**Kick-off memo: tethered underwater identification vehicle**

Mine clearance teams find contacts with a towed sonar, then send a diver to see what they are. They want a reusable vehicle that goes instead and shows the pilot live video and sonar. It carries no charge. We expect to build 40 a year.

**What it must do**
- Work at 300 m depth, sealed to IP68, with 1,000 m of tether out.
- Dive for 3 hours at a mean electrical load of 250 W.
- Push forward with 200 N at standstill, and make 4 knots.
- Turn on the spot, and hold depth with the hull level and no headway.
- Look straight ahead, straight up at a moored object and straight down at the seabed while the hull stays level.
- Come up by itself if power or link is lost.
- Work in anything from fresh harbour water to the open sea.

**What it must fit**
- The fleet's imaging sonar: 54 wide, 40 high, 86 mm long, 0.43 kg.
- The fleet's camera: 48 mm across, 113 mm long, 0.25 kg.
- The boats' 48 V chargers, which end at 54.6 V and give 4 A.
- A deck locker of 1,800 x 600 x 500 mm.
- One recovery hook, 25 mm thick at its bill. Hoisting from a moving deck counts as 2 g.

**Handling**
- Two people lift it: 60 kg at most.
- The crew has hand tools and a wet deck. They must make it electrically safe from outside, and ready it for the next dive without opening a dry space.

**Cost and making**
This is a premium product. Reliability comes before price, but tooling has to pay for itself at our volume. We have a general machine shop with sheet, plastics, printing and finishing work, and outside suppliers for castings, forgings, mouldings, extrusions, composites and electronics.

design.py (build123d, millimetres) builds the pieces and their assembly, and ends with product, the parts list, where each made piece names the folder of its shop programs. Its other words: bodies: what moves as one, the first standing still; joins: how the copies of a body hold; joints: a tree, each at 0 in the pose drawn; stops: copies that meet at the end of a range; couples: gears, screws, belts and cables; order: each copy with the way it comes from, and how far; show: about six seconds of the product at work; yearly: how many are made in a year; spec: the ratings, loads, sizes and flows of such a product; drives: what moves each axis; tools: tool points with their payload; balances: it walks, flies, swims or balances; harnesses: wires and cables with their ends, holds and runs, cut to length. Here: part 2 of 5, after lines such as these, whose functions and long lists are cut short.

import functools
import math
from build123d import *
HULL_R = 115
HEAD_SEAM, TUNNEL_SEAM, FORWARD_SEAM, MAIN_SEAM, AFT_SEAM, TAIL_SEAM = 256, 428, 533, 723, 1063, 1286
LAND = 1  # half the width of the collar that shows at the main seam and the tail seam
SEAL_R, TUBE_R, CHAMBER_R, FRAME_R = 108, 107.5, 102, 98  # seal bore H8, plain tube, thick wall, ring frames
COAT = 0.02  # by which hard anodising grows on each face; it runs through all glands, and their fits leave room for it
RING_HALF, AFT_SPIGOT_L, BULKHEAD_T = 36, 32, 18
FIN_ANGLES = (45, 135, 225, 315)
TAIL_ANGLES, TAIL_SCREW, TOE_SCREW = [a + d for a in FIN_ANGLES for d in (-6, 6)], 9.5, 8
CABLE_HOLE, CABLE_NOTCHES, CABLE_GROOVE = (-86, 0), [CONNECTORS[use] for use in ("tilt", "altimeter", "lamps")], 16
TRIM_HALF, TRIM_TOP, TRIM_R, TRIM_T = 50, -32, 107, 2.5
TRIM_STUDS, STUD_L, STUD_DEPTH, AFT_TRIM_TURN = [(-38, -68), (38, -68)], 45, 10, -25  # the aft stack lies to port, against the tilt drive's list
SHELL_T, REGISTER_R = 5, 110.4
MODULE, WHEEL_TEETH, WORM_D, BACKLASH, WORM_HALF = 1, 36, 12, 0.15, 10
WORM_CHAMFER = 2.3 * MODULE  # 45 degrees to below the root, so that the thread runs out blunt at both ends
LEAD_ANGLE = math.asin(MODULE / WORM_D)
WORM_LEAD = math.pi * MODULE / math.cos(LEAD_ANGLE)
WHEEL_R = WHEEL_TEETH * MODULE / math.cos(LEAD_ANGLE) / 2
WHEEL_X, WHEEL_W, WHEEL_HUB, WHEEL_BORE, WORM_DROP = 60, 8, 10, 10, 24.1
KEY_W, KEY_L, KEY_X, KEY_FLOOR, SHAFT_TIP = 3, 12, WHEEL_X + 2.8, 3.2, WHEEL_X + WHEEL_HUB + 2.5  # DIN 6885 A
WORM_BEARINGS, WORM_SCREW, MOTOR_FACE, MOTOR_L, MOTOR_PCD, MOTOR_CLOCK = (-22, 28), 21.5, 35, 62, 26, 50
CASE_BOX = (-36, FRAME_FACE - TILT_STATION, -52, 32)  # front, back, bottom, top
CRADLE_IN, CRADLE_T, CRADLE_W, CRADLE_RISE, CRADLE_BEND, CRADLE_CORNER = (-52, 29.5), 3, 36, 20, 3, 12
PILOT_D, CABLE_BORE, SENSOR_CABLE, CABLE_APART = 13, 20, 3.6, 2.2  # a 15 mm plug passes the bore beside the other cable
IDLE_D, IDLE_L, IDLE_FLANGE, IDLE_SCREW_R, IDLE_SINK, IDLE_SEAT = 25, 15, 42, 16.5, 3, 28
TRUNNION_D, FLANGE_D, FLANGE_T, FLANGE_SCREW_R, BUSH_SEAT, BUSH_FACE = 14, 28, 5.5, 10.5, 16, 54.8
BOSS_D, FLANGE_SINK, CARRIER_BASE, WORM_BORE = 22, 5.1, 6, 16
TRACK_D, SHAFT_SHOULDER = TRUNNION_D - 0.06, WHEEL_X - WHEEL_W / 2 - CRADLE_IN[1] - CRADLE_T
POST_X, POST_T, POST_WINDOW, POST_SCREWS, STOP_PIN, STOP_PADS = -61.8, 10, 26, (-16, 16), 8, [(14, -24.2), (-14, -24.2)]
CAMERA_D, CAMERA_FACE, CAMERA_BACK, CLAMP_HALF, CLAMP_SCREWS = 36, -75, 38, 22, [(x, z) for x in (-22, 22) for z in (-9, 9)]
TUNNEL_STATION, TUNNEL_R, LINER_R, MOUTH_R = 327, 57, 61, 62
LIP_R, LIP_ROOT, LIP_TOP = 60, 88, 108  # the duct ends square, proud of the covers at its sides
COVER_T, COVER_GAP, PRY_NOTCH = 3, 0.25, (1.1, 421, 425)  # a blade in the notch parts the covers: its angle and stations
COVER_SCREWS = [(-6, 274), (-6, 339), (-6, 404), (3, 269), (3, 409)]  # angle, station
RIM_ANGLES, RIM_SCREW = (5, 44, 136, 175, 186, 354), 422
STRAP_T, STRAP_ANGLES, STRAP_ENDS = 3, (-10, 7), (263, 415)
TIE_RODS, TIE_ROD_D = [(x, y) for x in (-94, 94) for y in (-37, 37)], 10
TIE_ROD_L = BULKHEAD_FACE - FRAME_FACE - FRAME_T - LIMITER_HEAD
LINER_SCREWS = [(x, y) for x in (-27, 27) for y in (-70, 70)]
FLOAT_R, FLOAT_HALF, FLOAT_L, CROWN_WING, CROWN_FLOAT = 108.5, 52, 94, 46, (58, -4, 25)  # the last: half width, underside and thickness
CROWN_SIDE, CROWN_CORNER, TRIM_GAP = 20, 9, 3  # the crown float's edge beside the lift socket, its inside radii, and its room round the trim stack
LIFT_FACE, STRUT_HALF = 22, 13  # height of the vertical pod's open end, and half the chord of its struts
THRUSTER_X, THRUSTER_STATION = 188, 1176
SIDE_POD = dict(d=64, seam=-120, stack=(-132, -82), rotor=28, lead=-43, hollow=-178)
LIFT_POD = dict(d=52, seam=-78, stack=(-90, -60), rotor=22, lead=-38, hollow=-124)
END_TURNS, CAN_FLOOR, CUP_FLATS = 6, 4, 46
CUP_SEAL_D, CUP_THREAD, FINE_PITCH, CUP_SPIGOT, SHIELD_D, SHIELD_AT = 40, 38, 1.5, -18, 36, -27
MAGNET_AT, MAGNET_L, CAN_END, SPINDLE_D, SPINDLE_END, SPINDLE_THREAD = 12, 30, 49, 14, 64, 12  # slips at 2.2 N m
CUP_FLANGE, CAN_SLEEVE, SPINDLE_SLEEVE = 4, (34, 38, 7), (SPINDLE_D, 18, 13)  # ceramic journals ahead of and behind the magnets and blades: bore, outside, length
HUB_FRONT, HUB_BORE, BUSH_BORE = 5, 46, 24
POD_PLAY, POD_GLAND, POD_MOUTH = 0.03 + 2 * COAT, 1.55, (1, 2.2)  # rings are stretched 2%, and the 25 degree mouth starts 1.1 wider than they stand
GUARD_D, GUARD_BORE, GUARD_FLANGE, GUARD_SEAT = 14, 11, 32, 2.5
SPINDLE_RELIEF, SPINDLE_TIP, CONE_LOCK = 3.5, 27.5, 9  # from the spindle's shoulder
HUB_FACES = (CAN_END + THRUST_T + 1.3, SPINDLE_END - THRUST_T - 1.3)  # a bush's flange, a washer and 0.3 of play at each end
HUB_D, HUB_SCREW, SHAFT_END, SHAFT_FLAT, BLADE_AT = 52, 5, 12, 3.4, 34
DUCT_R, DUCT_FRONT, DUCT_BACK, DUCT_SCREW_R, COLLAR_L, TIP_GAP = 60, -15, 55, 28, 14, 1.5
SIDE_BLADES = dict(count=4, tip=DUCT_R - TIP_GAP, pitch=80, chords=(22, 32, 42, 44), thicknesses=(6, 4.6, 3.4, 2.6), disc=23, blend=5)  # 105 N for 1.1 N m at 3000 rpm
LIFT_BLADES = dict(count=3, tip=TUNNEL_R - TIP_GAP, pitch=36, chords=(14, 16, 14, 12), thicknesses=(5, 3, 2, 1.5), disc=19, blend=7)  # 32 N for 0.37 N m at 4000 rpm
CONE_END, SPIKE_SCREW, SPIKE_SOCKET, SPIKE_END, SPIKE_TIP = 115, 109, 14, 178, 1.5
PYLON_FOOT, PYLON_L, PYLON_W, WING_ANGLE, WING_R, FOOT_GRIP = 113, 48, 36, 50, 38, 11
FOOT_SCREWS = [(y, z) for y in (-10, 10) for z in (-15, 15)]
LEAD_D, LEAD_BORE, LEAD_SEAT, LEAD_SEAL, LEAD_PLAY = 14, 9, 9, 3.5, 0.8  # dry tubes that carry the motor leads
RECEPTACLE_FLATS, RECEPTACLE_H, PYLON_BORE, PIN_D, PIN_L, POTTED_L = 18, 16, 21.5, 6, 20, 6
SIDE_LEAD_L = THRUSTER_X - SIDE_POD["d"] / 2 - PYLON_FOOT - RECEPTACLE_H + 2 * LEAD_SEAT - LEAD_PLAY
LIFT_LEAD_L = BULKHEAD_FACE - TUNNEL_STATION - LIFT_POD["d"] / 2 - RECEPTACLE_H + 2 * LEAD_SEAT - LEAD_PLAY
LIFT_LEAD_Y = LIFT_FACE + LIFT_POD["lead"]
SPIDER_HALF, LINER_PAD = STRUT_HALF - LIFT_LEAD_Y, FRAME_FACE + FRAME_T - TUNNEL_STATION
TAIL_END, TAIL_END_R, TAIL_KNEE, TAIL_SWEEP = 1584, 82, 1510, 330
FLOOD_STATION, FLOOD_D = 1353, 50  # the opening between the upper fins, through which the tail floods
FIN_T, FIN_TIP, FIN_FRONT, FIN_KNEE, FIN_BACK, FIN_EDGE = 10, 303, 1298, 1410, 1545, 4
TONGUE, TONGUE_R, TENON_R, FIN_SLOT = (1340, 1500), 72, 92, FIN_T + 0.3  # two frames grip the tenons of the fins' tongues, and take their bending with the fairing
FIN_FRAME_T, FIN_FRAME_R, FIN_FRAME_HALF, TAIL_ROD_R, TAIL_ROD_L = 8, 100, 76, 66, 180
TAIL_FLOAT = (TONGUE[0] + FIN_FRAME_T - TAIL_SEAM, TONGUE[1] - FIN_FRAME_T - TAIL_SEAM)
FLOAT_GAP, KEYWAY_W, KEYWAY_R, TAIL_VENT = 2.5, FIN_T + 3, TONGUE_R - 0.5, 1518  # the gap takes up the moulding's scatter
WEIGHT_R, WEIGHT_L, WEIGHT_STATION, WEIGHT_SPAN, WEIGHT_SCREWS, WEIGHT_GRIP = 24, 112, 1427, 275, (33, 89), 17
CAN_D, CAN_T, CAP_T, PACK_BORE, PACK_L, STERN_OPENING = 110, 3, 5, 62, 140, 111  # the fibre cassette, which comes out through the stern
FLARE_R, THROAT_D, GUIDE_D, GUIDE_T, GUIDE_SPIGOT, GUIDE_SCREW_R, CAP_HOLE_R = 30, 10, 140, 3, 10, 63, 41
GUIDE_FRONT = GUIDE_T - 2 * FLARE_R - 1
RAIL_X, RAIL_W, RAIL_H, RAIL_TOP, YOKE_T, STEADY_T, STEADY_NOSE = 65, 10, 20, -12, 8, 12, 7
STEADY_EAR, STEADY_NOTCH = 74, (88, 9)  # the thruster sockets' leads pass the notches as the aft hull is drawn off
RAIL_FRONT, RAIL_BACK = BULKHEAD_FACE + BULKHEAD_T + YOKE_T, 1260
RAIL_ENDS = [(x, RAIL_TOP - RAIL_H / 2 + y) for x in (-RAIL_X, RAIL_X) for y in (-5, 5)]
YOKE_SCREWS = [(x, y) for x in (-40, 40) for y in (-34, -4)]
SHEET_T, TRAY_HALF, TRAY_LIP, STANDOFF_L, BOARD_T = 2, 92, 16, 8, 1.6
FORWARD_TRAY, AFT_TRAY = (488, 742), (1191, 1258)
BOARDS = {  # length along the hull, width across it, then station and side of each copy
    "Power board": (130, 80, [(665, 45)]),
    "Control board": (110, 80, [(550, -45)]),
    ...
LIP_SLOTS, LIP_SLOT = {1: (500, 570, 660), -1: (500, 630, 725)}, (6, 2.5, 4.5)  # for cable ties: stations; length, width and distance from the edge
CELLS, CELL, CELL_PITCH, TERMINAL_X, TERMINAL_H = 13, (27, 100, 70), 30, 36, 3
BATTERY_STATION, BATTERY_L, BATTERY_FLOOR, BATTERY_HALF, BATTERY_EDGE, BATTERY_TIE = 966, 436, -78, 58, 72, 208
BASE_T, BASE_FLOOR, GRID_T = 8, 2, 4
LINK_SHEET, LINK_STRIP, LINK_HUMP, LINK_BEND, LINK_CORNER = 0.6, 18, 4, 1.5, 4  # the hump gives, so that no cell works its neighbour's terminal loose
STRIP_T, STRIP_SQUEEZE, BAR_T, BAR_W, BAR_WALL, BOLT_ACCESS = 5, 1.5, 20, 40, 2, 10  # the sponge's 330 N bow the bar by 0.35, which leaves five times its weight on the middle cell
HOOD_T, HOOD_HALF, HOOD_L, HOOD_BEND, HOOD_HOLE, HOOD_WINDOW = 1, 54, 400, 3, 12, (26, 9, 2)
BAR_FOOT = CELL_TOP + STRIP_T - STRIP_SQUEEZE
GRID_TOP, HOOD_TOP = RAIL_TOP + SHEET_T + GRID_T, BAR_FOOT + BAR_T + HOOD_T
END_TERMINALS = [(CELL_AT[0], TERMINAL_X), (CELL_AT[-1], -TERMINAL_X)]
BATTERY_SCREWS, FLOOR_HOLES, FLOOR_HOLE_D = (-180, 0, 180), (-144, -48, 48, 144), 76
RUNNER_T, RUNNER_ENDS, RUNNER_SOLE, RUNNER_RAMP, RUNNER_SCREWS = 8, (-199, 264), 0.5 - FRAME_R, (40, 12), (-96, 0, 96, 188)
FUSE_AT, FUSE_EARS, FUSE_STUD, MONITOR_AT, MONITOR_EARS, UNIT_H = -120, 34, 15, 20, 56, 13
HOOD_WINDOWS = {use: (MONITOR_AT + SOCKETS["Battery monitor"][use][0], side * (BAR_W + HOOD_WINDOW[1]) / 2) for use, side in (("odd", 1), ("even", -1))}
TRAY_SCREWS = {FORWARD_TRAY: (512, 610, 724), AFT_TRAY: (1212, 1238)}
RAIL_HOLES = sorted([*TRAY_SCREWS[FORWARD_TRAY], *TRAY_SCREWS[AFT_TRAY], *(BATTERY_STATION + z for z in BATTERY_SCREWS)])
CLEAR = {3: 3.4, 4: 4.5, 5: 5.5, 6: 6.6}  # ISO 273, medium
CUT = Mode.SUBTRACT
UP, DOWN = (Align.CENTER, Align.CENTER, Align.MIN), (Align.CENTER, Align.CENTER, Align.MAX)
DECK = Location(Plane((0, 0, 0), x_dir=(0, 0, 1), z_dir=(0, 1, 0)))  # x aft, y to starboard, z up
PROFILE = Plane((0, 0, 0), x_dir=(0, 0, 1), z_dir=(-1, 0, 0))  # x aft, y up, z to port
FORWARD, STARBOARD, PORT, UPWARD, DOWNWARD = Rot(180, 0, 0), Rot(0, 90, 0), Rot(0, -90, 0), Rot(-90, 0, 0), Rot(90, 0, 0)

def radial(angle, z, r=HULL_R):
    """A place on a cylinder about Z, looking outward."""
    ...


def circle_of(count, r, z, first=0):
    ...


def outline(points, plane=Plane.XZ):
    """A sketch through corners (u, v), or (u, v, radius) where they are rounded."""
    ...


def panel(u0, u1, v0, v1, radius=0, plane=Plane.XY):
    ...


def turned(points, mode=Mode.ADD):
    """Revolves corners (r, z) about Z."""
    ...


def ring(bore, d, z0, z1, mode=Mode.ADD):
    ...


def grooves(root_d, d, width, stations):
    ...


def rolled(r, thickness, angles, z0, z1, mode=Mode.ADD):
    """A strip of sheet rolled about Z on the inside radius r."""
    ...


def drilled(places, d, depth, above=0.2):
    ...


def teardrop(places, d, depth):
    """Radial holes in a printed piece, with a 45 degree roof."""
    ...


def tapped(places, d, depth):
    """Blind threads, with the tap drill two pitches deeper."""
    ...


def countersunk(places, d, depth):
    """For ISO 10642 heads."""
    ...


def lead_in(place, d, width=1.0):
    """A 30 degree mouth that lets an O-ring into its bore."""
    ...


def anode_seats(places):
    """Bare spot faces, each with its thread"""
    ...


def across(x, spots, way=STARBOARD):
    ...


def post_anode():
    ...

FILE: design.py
def worm_blank():
    front, back, tip, root = WORM_BEARINGS[0], WORM_BEARINGS[1], WORM_D / 2 + MODULE, WORM_D / 2 - 1.3 * MODULE
    journal = 10.006 / 2  # k5
    with BuildPart() as part:
        turned([(0, front), (journal - 0.3, front), (journal, front + 0.3), (journal, front + 5), (6.2, front + 5), (6.2, -15), (root, -15), (root, -WORM_HALF), (tip, -WORM_HALF),
                (tip, WORM_HALF), (root, WORM_HALF), (root, 15), (tip, 15), (tip, back - 2), (6.2, back - 2), (6.2, back), (journal, back), (journal, back + 4.7), (journal - 0.3, back + 5), (0, back + 5)])
        drilled([Pos(0, 0, back + 5)], 6, WORM_BORE)
        drilled([Pos(0, 0, back + 5)], 5.8, WORM_BORE + 1)
    return part.part


def worm_gap(r):
    """Half the width of the worm's groove at radius r."""
    return WORM_LEAD / 4 + (r - WORM_D / 2) * math.tan(math.radians(20))


def make_worm():
    root, over, neck = WORM_D / 2 - 1.25 * MODULE, WORM_D / 2 + 1.2 * MODULE, WORM_D / 2 + MODULE - WORM_CHAMFER
    section = outline([(root, -worm_gap(root)), (over, -worm_gap(over)), (over, worm_gap(over)), (root, worm_gap(root))])
    groove = sweep(section, Helix(WORM_LEAD, WORM_LEAD, WORM_D / 2), is_frenet=True)
    with BuildPart() as part:
        add(worm_blank())
        for way in (-1, 1):
            turned([(neck, way * WORM_HALF), (over, way * WORM_HALF), (over, way * (WORM_HALF + neck - over))], CUT)
        for k in range(-4, 4):
            with Locations((0, 0, k * WORM_LEAD)):
                add(groove, mode=CUT)
        drilled([radial(0, WORM_SCREW, 8)], 3, 6)
    return part.part


def wheel_blank():
    bore = WHEEL_BORE / 2
    with BuildPart() as part:
        turned([(bore, -WHEEL_W / 2 + 0.3), (bore + 0.3, -WHEEL_W / 2), (WHEEL_R + MODULE, -WHEEL_W / 2), (WHEEL_R + MODULE, WHEEL_W / 2), (11, WHEEL_W / 2), (11, WHEEL_HUB), (bore, WHEEL_HUB)])
    return part.part


def make_worm_wheel():
    pressure = math.atan(math.tan(math.radians(20)) / math.cos(LEAD_ANGLE))
    base, root, involute = WHEEL_R * math.cos(pressure), WHEEL_R - 1.25 * MODULE, lambda a: math.tan(a) - a
    half_gap = lambda r: math.pi / 2 / WHEEL_TEETH + BACKLASH / 2 / WHEEL_R - involute(pressure) + involute(math.acos(min(base / r, 1)))
    flank = lambda way: [(r * math.cos(half_gap(r)), way * r * math.sin(half_gap(r))) for r in (root, WHEEL_R, WHEEL_R + 1.1 * MODULE)]
    twist = math.degrees((WHEEL_W / 2 + 0.5) * math.tan(LEAD_ANGLE) / WHEEL_R)
    with BuildSketch() as gap:
        with BuildLine():
            ThreePointArc(*flank(1))
            ThreePointArc(*flank(-1))
            Line(flank(1)[0], flank(-1)[0])
            Line(flank(1)[2], flank(-1)[2])
        make_face()
    space = loft([Pos(0, 0, way * (WHEEL_W / 2 + 0.5)) * Rot(0, 0, way * twist) * gap.sketch for way in (-1, 1)])
    with BuildPart() as part:
        add(wheel_blank())
        with PolarLocations(0, WHEEL_TEETH):
            add(space, mode=CUT)
        extrude(panel(0, KEY_FLOOR + KEY_W + 0.2, -KEY_W / 2, KEY_W / 2), WHEEL_HUB, both=True, mode=CUT)
    return part.part


def trunnion(pilot_d, flange_d, corners):
    """A flange with a pilot for the cradle's cheek at z = 0, and the shaft that corners give."""
    pilot = pilot_d / 2 - 0.12
    turned([(0, -2.5), (pilot - 0.3, -2.5), (pilot, -2.2), (pilot, 0), (flange_d / 2, 0), (flange_d / 2, FLANGE_T), *corners])


def parallel_key():
    with BuildPart() as part:
        with BuildSketch():
            SlotOverall(KEY_L, KEY_W)
        extrude(amount=KEY_W)
    return part.part


def tilt_shaft(stock=0.0):
    """Stock is left on the seal track until it is ground."""
    start, track, seat, key = CRADLE_IN[1] + CRADLE_T, TRACK_D / 2, WHEEL_BORE / 2 - 0.01, parallel_key()
    clip, end = WHEEL_X + WHEEL_HUB - start, SHAFT_TIP - start
    with BuildPart() as part:
        trunnion(PILOT_D, FLANGE_D, [(track + stock, FLANGE_T), (track + stock, SHAFT_SHOULDER - 3 * (0.5 + stock)), (track - 0.5, SHAFT_SHOULDER),
                                     (seat, SHAFT_SHOULDER), (seat, end - 0.3), (seat - 0.3, end), (0, end)])
        drilled(circle_of(4, FLANGE_SCREW_R, FLANGE_T, 45), 3, FLANGE_T)
        ring(9.6, 11, clip, clip + 1.1, CUT)  # DIN 471
        drilled([Pos(0, 0, end)], 6.1, 3)
        add(radial(0, KEY_X - start, KEY_FLOOR) * key, mode=CUT)
    return part.part


def make_tilt_shaft():
    return tilt_shaft()


def idle_screws(z):
    return circle_of(4, IDLE_SCREW_R, z, 45)


def make_idle_trunnion():
    journal = IDLE_D / 2 - 0.05
    with BuildPart() as part:
        trunnion(IDLE_D, IDLE_FLANGE, [(journal, FLANGE_T), (journal, IDLE_L - 0.5), (journal - 0.5, IDLE_L), (0, IDLE_L)])
        drilled(idle_screws(FLANGE_T), CLEAR[3], FLANGE_T)
        drilled(idle_screws(FLANGE_T), 6, IDLE_SINK)
        drilled([Pos(0, 0, IDLE_L)], CABLE_BORE, 20)
    return part.part


def make_trunnion_post():
    back = CASE_BOX[1]
    with BuildPart() as part:
        extrude(outline([(-24, -34, 9), (22, -34, 5), (34, -25, 20), (back, -25), (back, 25), (-24, 21, 19)], PROFILE.offset(-POST_X)), POST_T)
        drilled(across(POST_X, [(0, 0)]), IDLE_SEAT, POST_T)
        drilled(across(POST_X, [(80, -1)]), POST_WINDOW, POST_T)
        anode_seats([post_anode()])
        drilled([post_anode()], 5, POST_T)
        drilled(across(POST_X, STOP_PADS), STOP_PIN, POST_T)
        tapped([Pos(POST_X - POST_T / 2, y, back) for y in POST_SCREWS], 4, 8)
    return part.part


def make_cradle():
    """A driver reaches the starboard cheek's screws through the port cheek's bore."""
    (port, starboard), t, r, foot = CRADLE_IN, CRADLE_T, CRADLE_BEND, -CRADLE_W / 2
    with BuildPart() as part:
        extrude(outline([(port - t, foot), (port - t, CRADLE_RISE + t, r + t), (starboard + t, CRADLE_RISE + t, r + t), (starboard + t, foot),
                         (starboard, foot), (starboard, CRADLE_RISE, r), (port, CRADLE_RISE, r), (port, foot)], Plane.XY), CRADLE_W / 2, both=True)
        fillet(part.edges().filter_by(Axis.X).group_by(Axis.Y)[0], CRADLE_CORNER)
        drilled(across(starboard + t, [(0, 0)]), PILOT_D, t)
        countersunk(cheek_screws(), 3, t)
        drilled(across(port, [(0, 0)]), IDLE_D, t)
        drilled([Pos(port, 0) * STARBOARD * place for place in idle_screws(0)], 3, t)
        drilled([Pos(x, CRADLE_RISE + t, z) * UPWARD for x, z in CLAMP_SCREWS], CLEAR[4], t)
    return part.part


def cheek_screws():
    return [Pos(CRADLE_IN[1], 0) * PORT * place for place in circle_of(4, FLANGE_SCREW_R, 0, 45)]


def make_camera_clamp():
    with BuildPart() as part:
        extrude(panel(-26, 26, -CLAMP_HALF, CLAMP_HALF), 15, both=True)
        extrude(panel(-26, 0, -0.75, 0.75), 15, both=True, mode=CUT)
        Cylinder(CAMERA_D / 2, 30, mode=CUT)
        drilled([Pos(x, CLAMP_HALF, z) * UPWARD for x, z in CLAMP_SCREWS], CLEAR[4], 2 * CLAMP_HALF)
    return part.part


# ---- Tunnel section: origin where the tunnel's axis meets the hull's
MOUTH_SLOPE = math.tan(math.asin(MOUTH_R / HULL_R))


def cover_screws(way):
    """Angle and station of the screws in the upper (1) or lower (-1) cover."""
    spots = COVER_SCREWS + [(180 - a, z) for a, z in COVER_SCREWS] + [(a, RIM_SCREW) for a in RIM_ANGLES]
    return [(a, z) for a, z in spots if way * math.sin(math.radians(a)) > 0]


def cover_span(way):
    gap = math.degrees(COVER_GAP / HULL_R)
    return (90 - 90 * way + gap, 270 - 90 * way - gap), HEAD_SEAM + COVER_GAP - TUNNEL_STATION, TUNNEL_SEAM - COVER_GAP - TUNNEL_STATION


def tunnel_cover(way):
    with BuildPart() as part:
        rolled(HULL_R - COVER_T, COVER_T, *cover_span(way))
        for height in (80, 120):  # the mouth's edge stands square to the sheet
            with BuildSketch(Plane(DECK).offset(way * height)):
                Ellipse(MOUTH_R, MOUTH_R)
                scale(by=(1, height * MOUTH_SLOPE / MOUTH_R, 1))
        loft(ruled=True, mode=CUT)
        for seam in (0, 180):
            rolled(HULL_R - 2 * COVER_T, 3 * COVER_T, (seam - PRY_NOTCH[0], seam + PRY_NOTCH[0]), *(z - TUNNEL_STATION for z in PRY_NOTCH[1:]), CUT)
        countersunk([radial(a, z - TUNNEL_STATION) for a, z in cover_screws(way)], 3, COVER_T + 1)
    return part.part


def make_upper_cover():
    return tunnel_cover(1)


def make_lower_cover():
    return tunnel_cover(-1)


def make_seam_strap():
    middle = sum(STRAP_ENDS) / 2
    with BuildPart() as part:
        rolled(HULL_R - COVER_T - STRAP_T, STRAP_T, STRAP_ANGLES, STRAP_ENDS[0] - middle, STRAP_ENDS[1] - middle)
        drilled([radial(a, z - middle) for a, z in COVER_SCREWS], 3, COVER_T + STRAP_T + 1)
    return part.part


def tunnel_wall(z0, z1):
    """A length of the tunnel, with a pad for the head frame. Z is the tunnel's axis; X points aft."""
    with BuildSketch(Plane.XY.offset(z0)) as section:
        Circle(LINER_R)
        with Locations((LINER_PAD, 0)):
            Rectangle(25, 68, align=(Align.MIN, Align.CENTER))
        Circle(TUNNEL_R, mode=CUT)
    extrude(section.sketch, z1 - z0)


def make_tunnel_mouth():
    with BuildPart() as part:
        tunnel_wall(SPIDER_HALF, LIP_ROOT)
        turned([(TUNNEL_R, LIP_ROOT), (LIP_R, LIP_ROOT), (LIP_R, LIP_TOP, 0.8), (TUNNEL_R, LIP_TOP, 1.5)])
        drilled([Pos(LINER_PAD, x, y) * PORT for x, y in LINER_SCREWS], 5, 9.5)  # for heat-set inserts
    return part.part


def make_tunnel_spider():
    collar, half = LIFT_POD["d"] / 2 + 4, STRUT_HALF
    strut = lambda side: outline(side + [(-u, *rest) for u, *rest in reversed(side)], Plane.YZ.shift_origin((0, 0, LIFT_LEAD_Y)))
    with BuildPart() as part:
        tunnel_wall(-SPIDER_HALF, SPIDER_HALF)
        for angle in (120, 240):
            extrude(Rot(0, 0, angle) * strut([(1, -half), (2.5, -8), (2.5, 8), (1, half)]), TUNNEL_R + 1)
        extrude(strut([(3, -half), (10, -5, 8), (10, 5, 8), (3, half)]), TUNNEL_R + 1)
        ring(0, 2 * collar, LIFT_LEAD_Y - half, LIFT_LEAD_Y + half)
        ring(0, LIFT_POD["d"] + 0.2, -50, 50, CUT)
        teardrop([radial(0, LIFT_LEAD_Y, LINER_R + 1)], LEAD_D + 0.6, LINER_R)
        drilled([radial(a, LIFT_LEAD_Y, collar + 1) for a in (90, 270)], CLEAR[4], 8)
        teardrop([radial(a, LIFT_LEAD_Y, LINER_R + 1) for a in (90, 270)], 9, 8)  # for the driver
    return part.part


def make_tie_rod():
    length = TIE_ROD_L
    with BuildPart() as part:
        turned([(0, 0), (TIE_ROD_D / 2, 0), (TIE_ROD_D / 2, length), (2.2, length), (2.2, length + 2), (3, length + 2), (3, length + 10.2), (2.2, length + 11), (0, length + 11)])
        tapped([FORWARD], 6, 13)
        drilled([radial(0, 30, TIE_ROD_D)], 3.5, 2 * TIE_ROD_D)  # for a tommy bar
    return part.part


def make_tunnel_float():
    x, _ = CABLE_HOLE
    with BuildPart() as part:
        with BuildSketch():
            Circle(FLOAT_R)
            with Locations((-LINER_R - 2, 0)):
                Rectangle(FLOAT_R, 2 * FLOAT_HALF, align=(Align.MAX, Align.CENTER), mode=Mode.INTERSECT)
            SlotCenterPoint((x - 20, 0), (x, 0), CABLE_GROOVE + 2, mode=CUT)
        extrude(amount=FLOAT_L)
        drilled([Pos(x, y, FLOAT_L) for x, y in TIE_RODS], TIE_ROD_D + 0.3, FLOAT_L)
    return part.part


def make_crown_float():
    half, underside, thickness = CROWN_FLOAT
    notch_x, notch_y = TRIM_HALF + TRIM_GAP, TRIM_TOP + TRIM_GAP
    notch = [(CROWN_SIDE, notch_y), (notch_x, notch_y, CROWN_CORNER), (notch_x, -CROWN_WING)]  # right through and open below, so that a full trim stack slides in
    with BuildPart() as part:
        with BuildSketch():
            Circle(FLOAT_R)
            add(outline([(-half, underside), (CROWN_SIDE, underside, CROWN_CORNER), *notch, (HULL_R, -CROWN_WING), (HULL_R, CROWN_WING),
                         (half, CROWN_WING, CROWN_CORNER), (half, HULL_R), (-half, HULL_R)], Plane.XY), mode=Mode.INTERSECT)
        extrude(amount=thickness)
        drilled([Pos(x, y, thickness) for x, y in TIE_RODS], TIE_ROD_D + 0.5, thickness)
    return part.part


def make_trim_weight():
    """Origin on the hull's axis. It slides on from below, and the skin then keeps it on its studs."""
    with BuildPart() as part:
        with BuildSketch() as plate:
            Circle(TRIM_R)
            with Locations((0, TRIM_TOP)):
                Rectangle(2 * TRIM_HALF, TRIM_R, align=(Align.CENTER, Align.MAX), mode=Mode.INTERSECT)
            fillet(plate.vertices(), 3)
            for x, y in TRIM_STUDS:
                SlotCenterPoint((x, TRIM_TOP), (x, y), CLEAR[6], mode=CUT)
        extrude(amount=TRIM_T)
    return part.part


# ---- Thrusters
def lead_seat(place, wall):
    drilled([place], LEAD_D, LEAD_SEAT)
    drilled([place], LEAD_BORE, wall)
    lead_in(place, LEAD_D)


def lead_tube(length):
    r = LEAD_D / 2 - 0.03 - COAT
    with BuildPart() as part:
        turned([(LEAD_BORE / 2, 0), (r - 0.4, 0), (r, 1), (r, length - 1), (r - 0.4, length), (LEAD_BORE / 2, length)])
        grooves(LEAD_D - 2.4, LEAD_D, 2.15, (LEAD_SEAL, length - LEAD_SEAL))  # for 1.5 mm cord
    return part.part


def make_side_lead_tube():
    return lead_tube(SIDE_LEAD_L)


def make_lift_lead_tube():
    return lead_tube(LIFT_LEAD_L)


def screwed_spigot(seal_d, z):
    """Corners of a fine thread and an O-ring seat for 2 mm cord, from the tip to the shoulder at z."""
    seal, root, thread = seal_d / 2 - POD_PLAY, seal_d / 2 - POD_GLAND, seal_d / 2 - 1
    return [(thread - 1, z + CUP_SPIGOT), (thread, z + CUP_SPIGOT + 1), (thread, z - 11), (thread - 1.1, z - 11), (thread - 1.1, z - 8), (seal - 0.3, z - 8), (seal, z - 7.2),
            (seal, z - 5.35), (root, z - 5.35), (root, z - 2.65), (seal, z - 2.65), (seal, z)]


def screwed_socket(seal_d, z):
    """Corners of the mating bore, from its mouth at z to the end of the thread's relief."""
    seal, thread = seal_d / 2, seal_d / 2 - 1
    return [(seal + POD_MOUTH[0], z), (seal, z - POD_MOUTH[1]), (seal, z - 8.5), (thread, z - 9.5), (thread, z + CUP_SPIGOT), (thread + 0.3, z + CUP_SPIGOT), (thread + 0.3, z + CUP_SPIGOT - 4)]


def pod_housing(pod, skin):
    r, seam, stack_end = pod["d"] / 2, pod["seam"], pod["stack"][1]
    turned([(r - 6, seam + CUP_SPIGOT + 0.5), (r - 5.5, seam + CUP_SPIGOT), *screwed_spigot(pod["d"] - 4, seam), (r, seam), *skin, *screwed_socket(CUP_SEAL_D, 0),
            (SHIELD_D / 2, CUP_SPIGOT - 4), (SHIELD_D / 2, SHIELD_AT), (GUARD_FLANGE / 2, SHIELD_AT), (GUARD_FLANGE / 2, SHIELD_AT - GUARD_SEAT),
            (15, SHIELD_AT - GUARD_SEAT), (15, stack_end + 14), (r - 7.5, stack_end + 12), (r - 7.5, stack_end), (r - 6, stack_end)])
    lead_seat(radial(180, pod["lead"], r), r - 10)


def wing_screws(r):
    return [radial(180 + way * WING_ANGLE, SIDE_POD["lead"] + z, r) for way in (-1, 1) for z in (-12, 12)]


def make_side_housing():
    r = SIDE_POD["d"] / 2
    with BuildPart() as part:
        pod_housing(SIDE_POD, [(r, -86), (r + 2.5, -83), (r + 2.5, -72), (r, -69), (r, DUCT_FRONT), (24, DUCT_FRONT), (24, -0.5), (23.5, 0)])
        tapped(wing_screws(r), 5, 11)
        tapped(circle_of(4, DUCT_SCREW_R, DUCT_FRONT), 4, 7)
    return part.part


def make_lift_housing():
    r = LIFT_POD["d"] / 2
    with BuildPart() as part:
        pod_housing(LIFT_POD, [(r, -0.5), (r - 0.5, 0)])
        tapped([radial(a, LIFT_POD["lead"], r) for a in (90, 270)], 4, 7.1)
    return part.part


def front_bearing(pod):
    return pod["seam"] + CUP_SPIGOT - 11


def pod_cap(pod, skin):
    seat, hollow = front_bearing(pod), pod["hollow"]
    with BuildPart() as part:
        turned([*skin, *screwed_socket(pod["d"] - 4, pod["seam"]), (11.4, seat + 7), (11, seat + 6.6), (11, seat - 0.1), (9, seat - 0.1), (9, hollow), (0, hollow)])
        drilled([radial(180, seat, pod["d"])], 4.5, pod["d"] / 2 + 4)  # for a pin spanner
    return part.part


def make_side_cap():
    r = SIDE_POD["d"] / 2 + 2.5
    return pod_cap(SIDE_POD, [(0, -233), (9, -233, 7), (17, -191), (r, -177, 22), (r, SIDE_POD["seam"] - 2), (r - 2, SIDE_POD["seam"])])


def make_lift_cap():
    r = LIFT_POD["d"] / 2
    return pod_cap(LIFT_POD, [(0, -138), (r, -138, 24), (r, LIFT_POD["seam"])])


def make_bearing_shield():
    r, seat, back = (SHIELD_D - 0.03) / 2, 21.99 / 2, CUP_SPIGOT
    with BuildPart() as part:
        turned([(11.4, SHIELD_AT), (r - 0.4, SHIELD_AT), (r, SHIELD_AT + 0.4), (r, back), (9, back), (9, SHIELD_AT + 7), (seat, SHIELD_AT + 7), (seat, SHIELD_AT + 0.4)])  # M7 seat of a 608 bearing
    return part.part


def lead_guard(pod):
    """Keeps the stator's leads off the shaft; the bearing shield holds its flange in the housing."""
    end, flange, seat = pod["stack"][1] + 3, GUARD_FLANGE / 2 - 0.05, SHIELD_AT - GUARD_SEAT
    with BuildPart() as part:
        turned([(GUARD_BORE / 2, end), (GUARD_D / 2 - 0.7, end), (GUARD_D / 2, end + 2), (GUARD_D / 2, seat, 1), (flange, seat), (flange, SHIELD_AT),
                (9, SHIELD_AT), (9, SHIELD_AT - 0.8), (GUARD_BORE / 2, SHIELD_AT - 0.8)])
    return part.part


def make_side_lead_guard():
    return lead_guard(SIDE_POD)


def make_lift_lead_guard():
    return lead_guard(LIFT_POD)


def motor_shaft(pod):
    front, journal = front_bearing(pod), 8.006 / 2  # k5
    with BuildPart() as part:
        turned([(0, front), (journal - 0.4, front), (journal, front + 0.4), (journal, front + 7), (5, front + 7), (5, SHIELD_AT), (journal, SHIELD_AT), (journal, SHIELD_AT + 7),
                (3.99, SHIELD_AT + 7.1), (3.99, SHAFT_END - 0.4), (3.59, SHAFT_END), (0, SHAFT_END)])
        with Locations(radial(0, HUB_SCREW, SHAFT_FLAT)):
            Box(8, 8, 2, align=UP, mode=CUT)
    return part.part


def make_side_shaft():
    return motor_shaft(SIDE_POD)


def make_lift_shaft():
    return motor_shaft(LIFT_POD)


def make_coupling_hub():
    nose, end = SHIELD_AT + 7, MAGNET_AT + MAGNET_L
    with BuildPart() as part:
        turned([(4, nose), (6, nose), (6, nose + 4), (13, nose + 4), (13, MAGNET_AT), (9.97, MAGNET_AT), (9.97, end - 0.5), (9.47, end), (4, end)])
        drilled([radial(0, HUB_SCREW, 13)], 4, 11)
    return part.part


def make_barrier_cup():
    spindle, thread, neck, tip = SPINDLE_D / 2 - 0.03, SPINDLE_THREAD / 2, SPINDLE_END + SPINDLE_RELIEF, SPINDLE_END + SPINDLE_TIP
    root, step = CAN_SLEEVE[0] / 2 - 0.02, CUP_FLANGE + CAN_SLEEVE[2]
    with BuildPart() as part:
        turned([(15, CUP_SPIGOT), *screwed_spigot(CUP_SEAL_D, 0)[:-1], (CUP_SEAL_D / 2 - POD_PLAY, 0.2), (24, 0.2), (24, CUP_FLANGE), (root, CUP_FLANGE), (root, step), (16, step),
                (16, CAN_END - 0.5), (15.5, CAN_END), (spindle, CAN_END), (spindle, SPINDLE_END), (thread - 1.2, SPINDLE_END), (thread - 1.2, neck), (thread, neck), (thread, tip - 1.2), (thread - 1.2, tip),
                (0, tip), (0, CAN_END - CAN_FLOOR), (15, CAN_END - CAN_FLOOR)])
        with Locations(*[radial(a, 2, CUP_FLATS / 2) for a in (0, 180)]):  # spanner flats
            Box(6, 20, 2, align=UP, mode=CUT)
    return part.part


def hub_corners():
    return [(0, HUB_FRONT), (HUB_D / 2, HUB_FRONT), (HUB_D / 2, CAN_END, 9), (18, HUB_FACES[1]), (0, HUB_FACES[1])]


def hub_bore():
    """One boring centres the front bush, the outer magnet ring and the two flanged bushes."""
    (floor, back), ring_end = HUB_FACES, MAGNET_AT + MAGNET_L + 2
    turned([(0, HUB_FRONT), (HUB_BORE / 2 + 0.3, HUB_FRONT), (HUB_BORE / 2, HUB_FRONT + 0.8), (HUB_BORE / 2, ring_end), (17, ring_end), (17, floor), (BUSH_BORE / 2, floor), (BUSH_BORE / 2, back), (0, back)], CUT)


def propeller_blank(blades):
    with BuildPart() as part:
        turned(hub_corners())
        ring(0, 2 * blades["tip"], BLADE_AT - blades["disc"] / 2, BLADE_AT + blades["disc"] / 2)
        hub_bore()
    return part.part


def propeller(blades, hand):
    """Blades of lens section at constant pitch work alike both ways."""
    with BuildPart() as blade:
        for r, chord, thickness in zip((18, 33, 47, blades["tip"] + 1), blades["chords"], blades["thicknesses"]):
            angle = hand * math.atan(blades["pitch"] / (2 * math.pi * r))
            with BuildSketch(Plane((r, 0, BLADE_AT), x_dir=(0, math.cos(angle), math.sin(angle)), z_dir=(1, 0, 0))):
                with BuildLine():
                    back = ThreePointArc((-chord / 2, thickness / 6), (0, thickness / 2), (chord / 2, thickness / 6))
                    face = ThreePointArc((chord / 2, -thickness / 6), (0, -thickness / 2), (-chord / 2, -thickness / 6))
                    TangentArc(back @ 1, face @ 0, tangent=back % 1)
                    TangentArc(face @ 1, back @ 0, tangent=face % 1)
                make_face()
        loft()
        ring(2 * blades["tip"], 2 * blades["tip"] + 30, 0, SPINDLE_END, CUT)
    with BuildPart() as part:
        turned(hub_corners())
        with PolarLocations(0, blades["count"], 180 / blades["count"]):
            add(blade.part)
        fillet([edge for edge in part.edges().filter_by(GeomType.BSPLINE) if abs(math.hypot((edge @ 0.5).X, (edge @ 0.5).Y) - HUB_D / 2) < 0.1], blades["blend"])
        hub_bore()
    return part.part


def make_starboard_propeller():
    return propeller(SIDE_BLADES, 1)


def make_port_propeller():
    return propeller(SIDE_BLADES, -1)


def make_lift_propeller():
    return propeller(LIFT_BLADES, 1)


def water_grooves():
    return circle_of(3, CAN_SLEEVE[1] / 2 - 0.5, MAGNET_AT - HUB_FRONT, 60)

def make_hub_bush():
    """Runs on the can's ceramic sleeve; water passes through its grooves."""
    with BuildPart() as part:
        ring(CAN_SLEEVE[1] + 0.3, HUB_BORE + 0.08, 0, MAGNET_AT - HUB_FRONT)  # 0.17 of play is left, pressed in and at -2 C
        drilled(water_grooves(), 4, MAGNET_AT - HUB_FRONT)
    return part.part


def make_shroud():
    with BuildPart() as part:
        turned([(67.5, DUCT_FRONT), (70.5, DUCT_FRONT), (71, DUCT_FRONT + 4, 6), (66, 19, 120), (63.5, DUCT_BACK), (DUCT_R + 0.5, DUCT_BACK), (DUCT_R, 45), (DUCT_R, 4, 40)])
        ring(0, SIDE_POD["d"], DUCT_FRONT, DUCT_FRONT + COLLAR_L)
        for angle in range(45, 360, 90):
            strut = outline([(-2.5, DUCT_FRONT + 1.5), (-1, DUCT_FRONT), (1, DUCT_FRONT), (2.5, DUCT_FRONT + 1.5), (1, DUCT_FRONT + COLLAR_L), (-1, DUCT_FRONT + COLLAR_L)], Plane.YZ)
            extrude(Rot(0, 0, angle) * strut, 68.5)
        ring(0, 48.3, DUCT_FRONT, 0, CUT)
        drilled(circle_of(4, DUCT_SCREW_R, DUCT_FRONT + COLLAR_L), CLEAR[4], COLLAR_L)
    return part.part


def cone_lock(r):
    return radial(120, SPINDLE_END + CONE_LOCK, r)


def make_tail_cone():
    with BuildPart() as part:
        turned([(0, SPINDLE_END), (17.5, SPINDLE_END), (17.5, SPINDLE_END + 4), (10.5, SPINDLE_END + 22, 20), (10.5, CONE_END - 1), (9.5, CONE_END), (0, CONE_END)])
        tapped([Pos(0, 0, SPINDLE_END) * FORWARD], SPINDLE_THREAD, SPINDLE_TIP + 2.7)
        drilled([cone_lock(18)], 4, 14)
        drilled([Pos(0, 0, CONE_END)], 10.2, SPIKE_SOCKET)
        drilled([radial(0, SPIKE_SCREW, 11)], CLEAR[4], 8)
    return part.part


def make_tail_spike():
    with BuildPart() as part:
        turned([(0, CONE_END - SPIKE_SOCKET), (5, CONE_END - SPIKE_SOCKET), (5, CONE_END + 3), (SPIKE_TIP, SPIKE_END - 0.6), (SPIKE_TIP - 0.6, SPIKE_END), (0, SPIKE_END)])
        drilled([radial(0, SPIKE_SCREW, 6)], 4, 12)
    return part.part


def make_spinner():
    with BuildPart() as part:
        turned([(0, SPINDLE_END), (17.5, SPINDLE_END), (17.5, SPINDLE_END + 30, 10), (0, SPINDLE_END + 30)])
        drilled([Pos(0, 0, SPINDLE_END) * FORWARD], SPINDLE_THREAD, 30)
        drilled([cone_lock(18)], 4, 14)
    return part.part


def make_pylon():
    """Origin on the pod's axis; the foot lies toward -X."""
    foot, half, a = PYLON_FOOT - THRUSTER_X, PYLON_W / 2, math.radians(WING_ANGLE)
    wing = lambda out, along: (-out * math.cos(a) + along * math.sin(a), out * math.sin(a) + along * math.cos(a))
    upper = [(foot, half), (*wing(WING_R, (half - WING_R * math.sin(a)) / math.cos(a)), 9), wing(WING_R, 7), wing(25, 7)]
    with BuildPart() as part:
        extrude(outline([(p[0], -p[1], *p[2:]) for p in upper] + upper[::-1], Plane.XY), PYLON_L / 2, both=True)
        Cylinder(SIDE_POD["d"] / 2, PYLON_L, mode=CUT)
        drilled([STARBOARD], PYLON_BORE, -foot)
        drilled([Pos(0, y, z) * STARBOARD for y, z in FOOT_SCREWS], CLEAR[6], -foot)
        drilled([Pos(0, y, z) * STARBOARD for y, z in FOOT_SCREWS], 11, -foot - FOOT_GRIP)
        drilled([Pos(0, 0, -SIDE_POD["lead"]) * place for place in wing_screws(WING_R)], CLEAR[5], 9)
    return part.part


# ---- Tail: fairing and fins have their origin on the axis, at the tail seam
def tail_section(inset=0.0, start=LAND):
    """Half the section of the fairing's skin, moved in by inset."""
    slope = math.atan2(HULL_R - TAIL_END_R, TAIL_END - TAIL_KNEE)
    knee, end = TAIL_KNEE - TAIL_SEAM - inset * math.tan(slope / 2), TAIL_END - TAIL_SEAM - inset
    return outline([(0, start), (HULL_R - inset, start), (HULL_R - inset, knee, TAIL_SWEEP - inset), (HULL_R - inset - (end - knee) * math.tan(slope), end, 11 - inset), (0, end)])


def make_tail_fairing():
    end = TAIL_END - TAIL_SEAM
    with BuildPart() as part:
        revolve(tail_section(), Axis.Z)
        revolve(tail_section(SHELL_T), Axis.Z, mode=CUT)
        ring(0, 2 * REGISTER_R + 0.2, 0, BULKHEAD_T + 1, CUT)
        countersunk([radial(a, TAIL_SCREW) for a in TAIL_ANGLES], 4, 7)
        countersunk([radial(a, TOE_SCREW) for a in FIN_ANGLES], 3, 7)
        with BuildSketch(*[Plane(radial(a, sum(TONGUE) / 2 - TAIL_SEAM)) for a in FIN_ANGLES]):
            SlotCenterToCenter(TONGUE[1] - TONGUE[0], FIN_SLOT)
        extrude(amount=FIN_FRAME_R - HULL_R, mode=CUT)
        drilled([radial(90, FLOOD_STATION - TAIL_SEAM)], FLOOD_D, HULL_R - FIN_FRAME_R)
        drilled([radial(a, TAIL_VENT - TAIL_SEAM) for a in (90, 270)], CLEAR[5], 20)  # air vent and drain
        drilled([Pos(0, 0, end)], STERN_OPENING, SHELL_T)
        drilled(circle_of(4, GUIDE_SCREW_R, end, 45), 5, SHELL_T)  # for heat-set inserts
    return part.part


def fin_planform():
    """The blade, drawn on into the fairing."""
    root = TONGUE_R - 10
    front = FIN_FRONT - (HULL_R - root) * (FIN_KNEE - FIN_FRONT) / (FIN_TIP - HULL_R)
    return outline([(root, front - TAIL_SEAM, 5), (FIN_TIP, FIN_KNEE - TAIL_SEAM, 100), (FIN_TIP, FIN_BACK - TAIL_SEAM, 4.5), (root, FIN_BACK - TAIL_SEAM, 5)])


def fin(weighted):
    tongue = panel(TONGUE_R, HULL_R + 1, *TAIL_FLOAT, plane=Plane.XZ) + panel(TONGUE_R, TENON_R, *(z - TAIL_SEAM for z in TONGUE), 2, Plane.XZ)
    with BuildPart() as part:
        extrude(fin_planform(), FIN_T / 2, both=True)
        fillet([edge for face in part.faces().filter_by(Axis.Y) for edge in face.edges()], FIN_EDGE)
        extrude(tail_section(start=-50) - tongue, FIN_T, both=True, mode=CUT)
        drilled([Pos(TENON_R, FIN_T / 2, z) * UPWARD for z in TAIL_FLOAT], 5, FIN_T)  # corner reliefs
        if weighted:
            drilled([Pos(WEIGHT_SPAN, FIN_T / 2, WEIGHT_STATION - TAIL_SEAM + z) * UPWARD for z in WEIGHT_SCREWS], CLEAR[6], FIN_T)
    return part.part


def make_upper_fin():
    return fin(False)


def make_lower_fin():
    return fin(True)


def weight_blank():
    with BuildPart() as part:
        turned([(0, 0), (6, 0, 5), (WEIGHT_R, 32, 10), (WEIGHT_R, WEIGHT_L - 19, 10), (10, WEIGHT_L, 5), (0, WEIGHT_L)])
    return part.part


def weight_half():
    add(weight_blank())
    split(bisect_by=Plane.YZ.offset(FIN_T / 2))


def make_lower_weight():
    with BuildPart() as part:
        weight_half()
        drilled([radial(0, z, WEIGHT_GRIP) for z in WEIGHT_SCREWS], 11, 0, above=10)
        drilled([radial(0, z, WEIGHT_GRIP) for z in WEIGHT_SCREWS], CLEAR[6], WEIGHT_GRIP)
    return part.part


def make_upper_weight():
    with BuildPart() as part:
        weight_half()
        tapped([Pos(FIN_T / 2, 0, z) * PORT for z in WEIGHT_SCREWS], 6, 9.5)
    return part.part


def make_fin_frame():
    """A mortise in each corner takes a fin's tenon; the cassette slides through the middle"""
    with BuildPart() as part:
        with BuildSketch():
            Circle(FIN_FRAME_R)
            Rectangle(2 * FIN_FRAME_HALF, 2 * FIN_FRAME_HALF, mode=Mode.INTERSECT)
            Circle(STERN_OPENING / 2 + 1, mode=CUT)
            with PolarLocations(TENON_R, len(FIN_ANGLES), FIN_ANGLES[0]):
                Rectangle(TENON_R - KEYWAY_R, FIN_SLOT, align=(Align.MAX, Align.CENTER), mode=CUT)
        extrude(amount=FIN_FRAME_T)
        drilled(circle_of(4, TAIL_ROD_R, FIN_FRAME_T), CLEAR[5], FIN_FRAME_T)
    return part.part


def make_tail_float():
    """Lies between the fin frames, and comes off with the tail"""
    front, back = TAIL_FLOAT
    with BuildPart() as part:
        ring(STERN_OPENING + 3, 2 * HULL_R, front, back)
        revolve(tail_section(SHELL_T + FLOAT_GAP), Axis.Z, mode=Mode.INTERSECT)
        with Locations(*[radial(a, (front + back) / 2, KEYWAY_R) for a in FIN_ANGLES]):
            Box(back - front, KEYWAY_W, HULL_R - KEYWAY_R, align=UP, mode=CUT)
        drilled(circle_of(4, TAIL_ROD_R, back), 8, back - front)
        drilled([radial(90, FLOOD_STATION - TAIL_SEAM)], FLOOD_D, HULL_R - FIN_FRAME_HALF)
    return part.part


# ---- Fibre cassette: origin on the stern's face
# The fibre peels from the bore of a coreless pack, whose binder holds it back with 3 N. A spent cassette is drawn out on the jumper, and unplugged in the open.
def can_screws(r):
    return [radial(a, GUIDE_FRONT + GUIDE_SPIGOT / 2, r) for a in range(90, 360, 120)]


def make_cassette_can():
    with BuildPart() as part:
        ring(CAN_D - 2 * CAN_T, CAN_D, GUIDE_FRONT - PACK_L - CAP_T, GUIDE_FRONT + GUIDE_SPIGOT)
        countersunk(can_screws(CAN_D / 2 - 0.1), 3, CAN_T + 1)
    return part.part


def make_cassette_cap():
    with BuildPart() as part:
        Cylinder(CAN_D / 2 - CAN_T - 0.1, CAP_T, align=UP)
        drilled(circle_of(2, CAP_HOLE_R, CAP_T, 90), 18, CAP_T)  # air vent, and the way out for the pack's connector
    return part.part


def make_fibre_guide():
    """Both mouths flare through a right angle."""
    throat, spigot, can, shoulder = THROAT_D / 2, CAN_D / 2 - CAN_T - 0.1, CAN_D / 2, GUIDE_FRONT + GUIDE_SPIGOT
    with BuildPart() as part:
        turned([(throat, GUIDE_FRONT, FLARE_R), (spigot, GUIDE_FRONT), (spigot, shoulder), (can, shoulder), (can, shoulder + 4), (22, shoulder + 4), (22, -SHELL_T), (can, -SHELL_T), (can, 0),
                (GUIDE_D / 2, 0), (GUIDE_D / 2, GUIDE_T, 2), (throat, GUIDE_T, FLARE_R)])
        tapped(can_screws(spigot), 3, 10)
        countersunk(circle_of(4, GUIDE_SCREW_R, GUIDE_T, 45), 4, GUIDE_T)
        drilled(circle_of(4, 45, GUIDE_T), 14, GUIDE_T + SHELL_T)  # flood holes
    return part.part


# ---- Rack and battery: flat pieces have x aft, y to starboard and z up
def make_rail():
    length = RAIL_BACK - RAIL_FRONT
    with BuildPart() as part:
        Box(RAIL_W, RAIL_H, length, align=UP)
        tapped([Pos(0, y, z) * way for y in (-5, 5) for z, way in ((0, FORWARD), (length, Pos()))], 4, 11)
        tapped([Pos(0, RAIL_H / 2, z - RAIL_FRONT) * UPWARD for z in RAIL_HOLES], 4, 11)
    return part.part


def make_rack_yoke():
    with BuildPart() as part:
        extrude(panel(-74, 74, -42, 4, 8), YOKE_T)
        drilled([Pos(x, y, YOKE_T) for x, y in YOKE_SCREWS], CLEAR[5], YOKE_T)
        drilled([Pos(0, LIFT_LEAD_Y, YOKE_T)], 24, YOKE_T)
        countersunk([Pos(x, y, 0) * FORWARD for x, y in RAIL_ENDS], 4, YOKE_T)
    return part.part


def make_rack_steady():
    """Carries the rails' free ends in the dish of the aft bulkhead."""
    ear, (floor, half) = STEADY_EAR, STEADY_NOTCH
    with BuildPart() as part:
        turned([(0, 0), (FRAME_R - 0.3, 0), (FRAME_R - 0.3, STEADY_T - STEADY_NOSE), (FRAME_R - 0.3 - STEADY_NOSE, STEADY_T), (0, STEADY_T)])
        extrude(outline([(-110, 22), (-ear, 22), (-ear, RAIL_TOP + 2, 8), (ear, RAIL_TOP + 2, 8), (ear, 22), (110, 22), (110, 110), (-110, 110)], Plane.XY), STEADY_T, mode=CUT)
        for x0, x1 in ((-110, -floor), (floor, 110)):
            extrude(panel(x0, x1, -half, half, 8), STEADY_T, mode=CUT)
        extrude(panel(-42, 42, -72, -28, 15), STEADY_T, mode=CUT)
        drilled([Pos(x, y, STEADY_T) for x, y in RAIL_ENDS], CLEAR[4], STEADY_T)
    return part.part


def board_holes(name):
    length, width, _ = BOARDS[name]
    return [(i * (length / 2 - 4), j * (width / 2 - 4)) for i in (-1, 1) for j in (-1, 1)]


def standoffs(span):
    return [(z + u, x + v) for name, (_, _, spots) in BOARDS.items() for z, x in spots if span[0] < z < span[1] for u, v in board_holes(name)]


def lip_slots(span):
    return [(z - span[0], side) for side, stations in LIP_SLOTS.items() for z in stations if span[0] < z < span[1]]


def tray(span):
    t, half = SHEET_T, TRAY_HALF
    with BuildPart() as part:
        extrude(outline([(-half, TRAY_LIP), (-half, 0, 2 * t), (half, 0, 2 * t), (half, TRAY_LIP), (half - t, TRAY_LIP), (half - t, t, t), (t - half, t, t), (t - half, TRAY_LIP)], Plane.YZ), span[1] - span[0])
        drilled([Pos(z - span[0], x, t) for z, x in standoffs(span)], 4.2, t)
        drilled([Pos(z - span[0], x, t) for z in TRAY_SCREWS[span] for x in (-RAIL_X, RAIL_X)], CLEAR[4], t)
        for u, side in lip_slots(span):
            with Locations((u, side * half, TRAY_LIP - LIP_SLOT[2])):
                Box(LIP_SLOT[0], 3 * t, LIP_SLOT[1], mode=CUT)
    return part.part


def make_forward_tray():
    return tray(FORWARD_TRAY)


def make_aft_tray():
    return tray(AFT_TRAY)


def battery_screws(z):
    return [Pos(u, v, z) for u in BATTERY_SCREWS for v in (-RAIL_X, RAIL_X)]


def battery_ties(z):
    return [Pos(u, 0, z) for u in (-BATTERY_TIE, BATTERY_TIE)]


def make_battery_tray():
    t, half, edge = SHEET_T, BATTERY_HALF, BATTERY_EDGE
    side = [(half, BATTERY_FLOOR, 2 * t), (half, RAIL_TOP, t), (edge, RAIL_TOP), (edge, RAIL_TOP + t), (half - t, RAIL_TOP + t, 2 * t), (half - t, BATTERY_FLOOR + t, t)]
    with BuildPart() as part:
        extrude(outline(side + [(-p[0], *p[1:]) for p in reversed(side)], Plane.YZ), BATTERY_L / 2, both=True)
        drilled(battery_screws(RAIL_TOP + t), CLEAR[4], t)
        drilled(battery_ties(BATTERY_FLOOR + t), CLEAR[5], t)
        drilled([Pos(x, 0, BATTERY_FLOOR + t) for x in FLOOR_HOLES], FLOOR_HOLE_D, t)
        countersunk(runner_screws(), 3, t)
    return part.part


def make_keel_runner():
    """Its ramps lift the rack as each ring frame slides over it, and it then bears the battery on those frames."""
    (front, back), (run, rise) = RUNNER_ENDS, RUNNER_RAMP
    with BuildPart() as part:
        extrude(outline([(front, BATTERY_FLOOR), (front, RUNNER_SOLE + rise, 3), (front + run, RUNNER_SOLE, 30), (back - run, RUNNER_SOLE, 30), (back, RUNNER_SOLE + rise, 3), (back, BATTERY_FLOOR)], Plane.XY), RUNNER_T)
        extrude(panel(BATTERY_TIE - 15, BATTERY_TIE + 15, BATTERY_FLOOR - 12, 0, 4), RUNNER_T, mode=CUT)
        tapped([Pos(x, BATTERY_FLOOR, RUNNER_T / 2) * UPWARD for x in RUNNER_SCREWS], 3, 11)
    return part.part


def runner_screws():
    return [Pos(x, 0, BATTERY_FLOOR + SHEET_T) for x in RUNNER_SCREWS]


def cell_windows(z, depth):
    with BuildSketch(Plane.XY.offset(z)) as sketch:
        with GridLocations(CELL_PITCH, 0, CELLS, 1):
            RectangleRounded(CELL[0] + 0.4, CELL[1] + 0.4, 3.2)
    extrude(sketch.sketch, -depth, mode=CUT)


def make_cell_base():
    with BuildPart() as part:
        extrude(panel(-BATTERY_L / 2, BATTERY_L / 2, 2 * SHEET_T - BATTERY_HALF, BATTERY_HALF - 2 * SHEET_T, 5), BASE_T)
        cell_windows(BASE_T, BASE_T - BASE_FLOOR)
        drilled(battery_ties(BASE_T), CLEAR[5], BASE_T)
    return part.part


def make_cell_grid():
    half = BATTERY_TIE - 7
    with BuildPart() as part:
        extrude(panel(-half, half, -BATTERY_EDGE, BATTERY_EDGE, 5), GRID_T)
        cell_windows(GRID_T, GRID_T)
        drilled(battery_screws(GRID_T), CLEAR[4], GRID_T)
    return part.part


def make_cell_link():
    t, r, hump, half = LINK_SHEET, LINK_BEND, LINK_HUMP, (CELL_PITCH + LINK_STRIP) / 2
    foot = hump + t * math.tan(math.radians(22.5))
    with BuildPart() as part:
        extrude(outline([(-half, 0), (-hump, 0, r + t), (0, hump, r), (hump, 0, r + t), (half, 0),
                         (half, t), (foot, t, r), (0, hump + t * math.sqrt(2), r + t), (-foot, t, r), (-half, t)]), LINK_STRIP / 2, both=True)
        fillet(part.edges().filter_by(Axis.Z), LINK_CORNER)
        drilled([Pos(way * CELL_PITCH / 2, 0, t) for way in (-1, 1)], CLEAR[4], t)
    return part.part


def make_cell_strip():
    with BuildPart() as part:
        Box(CELLS * CELL_PITCH, BAR_W - 4 * BAR_WALL, STRIP_T, align=UP)
    return part.part


def bar_screws(z):
    return [Pos(at + way * ears, 0, z) for at, ears in ((FUSE_AT, FUSE_EARS), (MONITOR_AT, MONITOR_EARS)) for way in (-1, 1)]


def make_hold_down_bar():
    """A rectangular tube; the bolts bear on its lower wall."""
    with BuildPart() as part:
        with BuildSketch(Plane.YZ), Locations((0, BAR_T / 2)):
            RectangleRounded(BAR_W, BAR_T, 2 * BAR_WALL)
            RectangleRounded(BAR_W - 2 * BAR_WALL, BAR_T - 2 * BAR_WALL, BAR_WALL, mode=CUT)
        extrude(amount=BATTERY_L / 2, both=True)
        drilled(battery_ties(BAR_T), BOLT_ACCESS, BAR_WALL)
        drilled(battery_ties(BAR_WALL), CLEAR[5], BAR_WALL)
        drilled(bar_screws(BAR_T), 4, BAR_WALL)
    return part.part


def make_terminal_hood():
    """Lies on the bar and covers both rows of links down to the grid. The balance leads leave by two windows, and the end terminals are reached by finger-proof holes."""
    t, r, half = HOOD_T, HOOD_BEND, HOOD_HALF
    side = [(half, HOOD_TOP, r + t), (half, GRID_TOP), (half - t, GRID_TOP), (half - t, HOOD_TOP - t, r)]
    with BuildPart() as part:
        extrude(outline(side + [(-p[0], *p[1:]) for p in reversed(side)], Plane.YZ), HOOD_L / 2, both=True)
        drilled(bar_screws(HOOD_TOP), CLEAR[4], t)
        drilled([Pos(x, y, HOOD_TOP) for x, y in END_TERMINALS], HOOD_HOLE, t)
        with BuildSketch(Plane.XY.offset(HOOD_TOP)):
            with Locations(*HOOD_WINDOWS.values()):
                RectangleRounded(*HOOD_WINDOW)
        extrude(amount=-t, mode=CUT)
    return part.part


def make_battery_post():
    with BuildPart() as part:
        ring(6, 10, 0, BAR_FOOT - BATTERY_FLOOR - SHEET_T - BASE_T)
    return part.part


# ---- Boards
def bare_board(name):
    with BuildPart() as part:
        Box(*BOARDS[name][:2], BOARD_T, align=UP)
        drilled([Pos(u, v, BOARD_T) for u, v in board_holes(name)], 3.2, BOARD_T)
    return part.part


def make_power_board():
    return bare_board("Power board")


def make_control_board():
    return bare_board("Control board")


def make_thruster_drive():
    return bare_board("Thruster drive")


# ---- Standard parts
def shank(d, length):
    return [(d / 2, 0.12 * d - length), (0.38 * d, -length), (0, -length)]
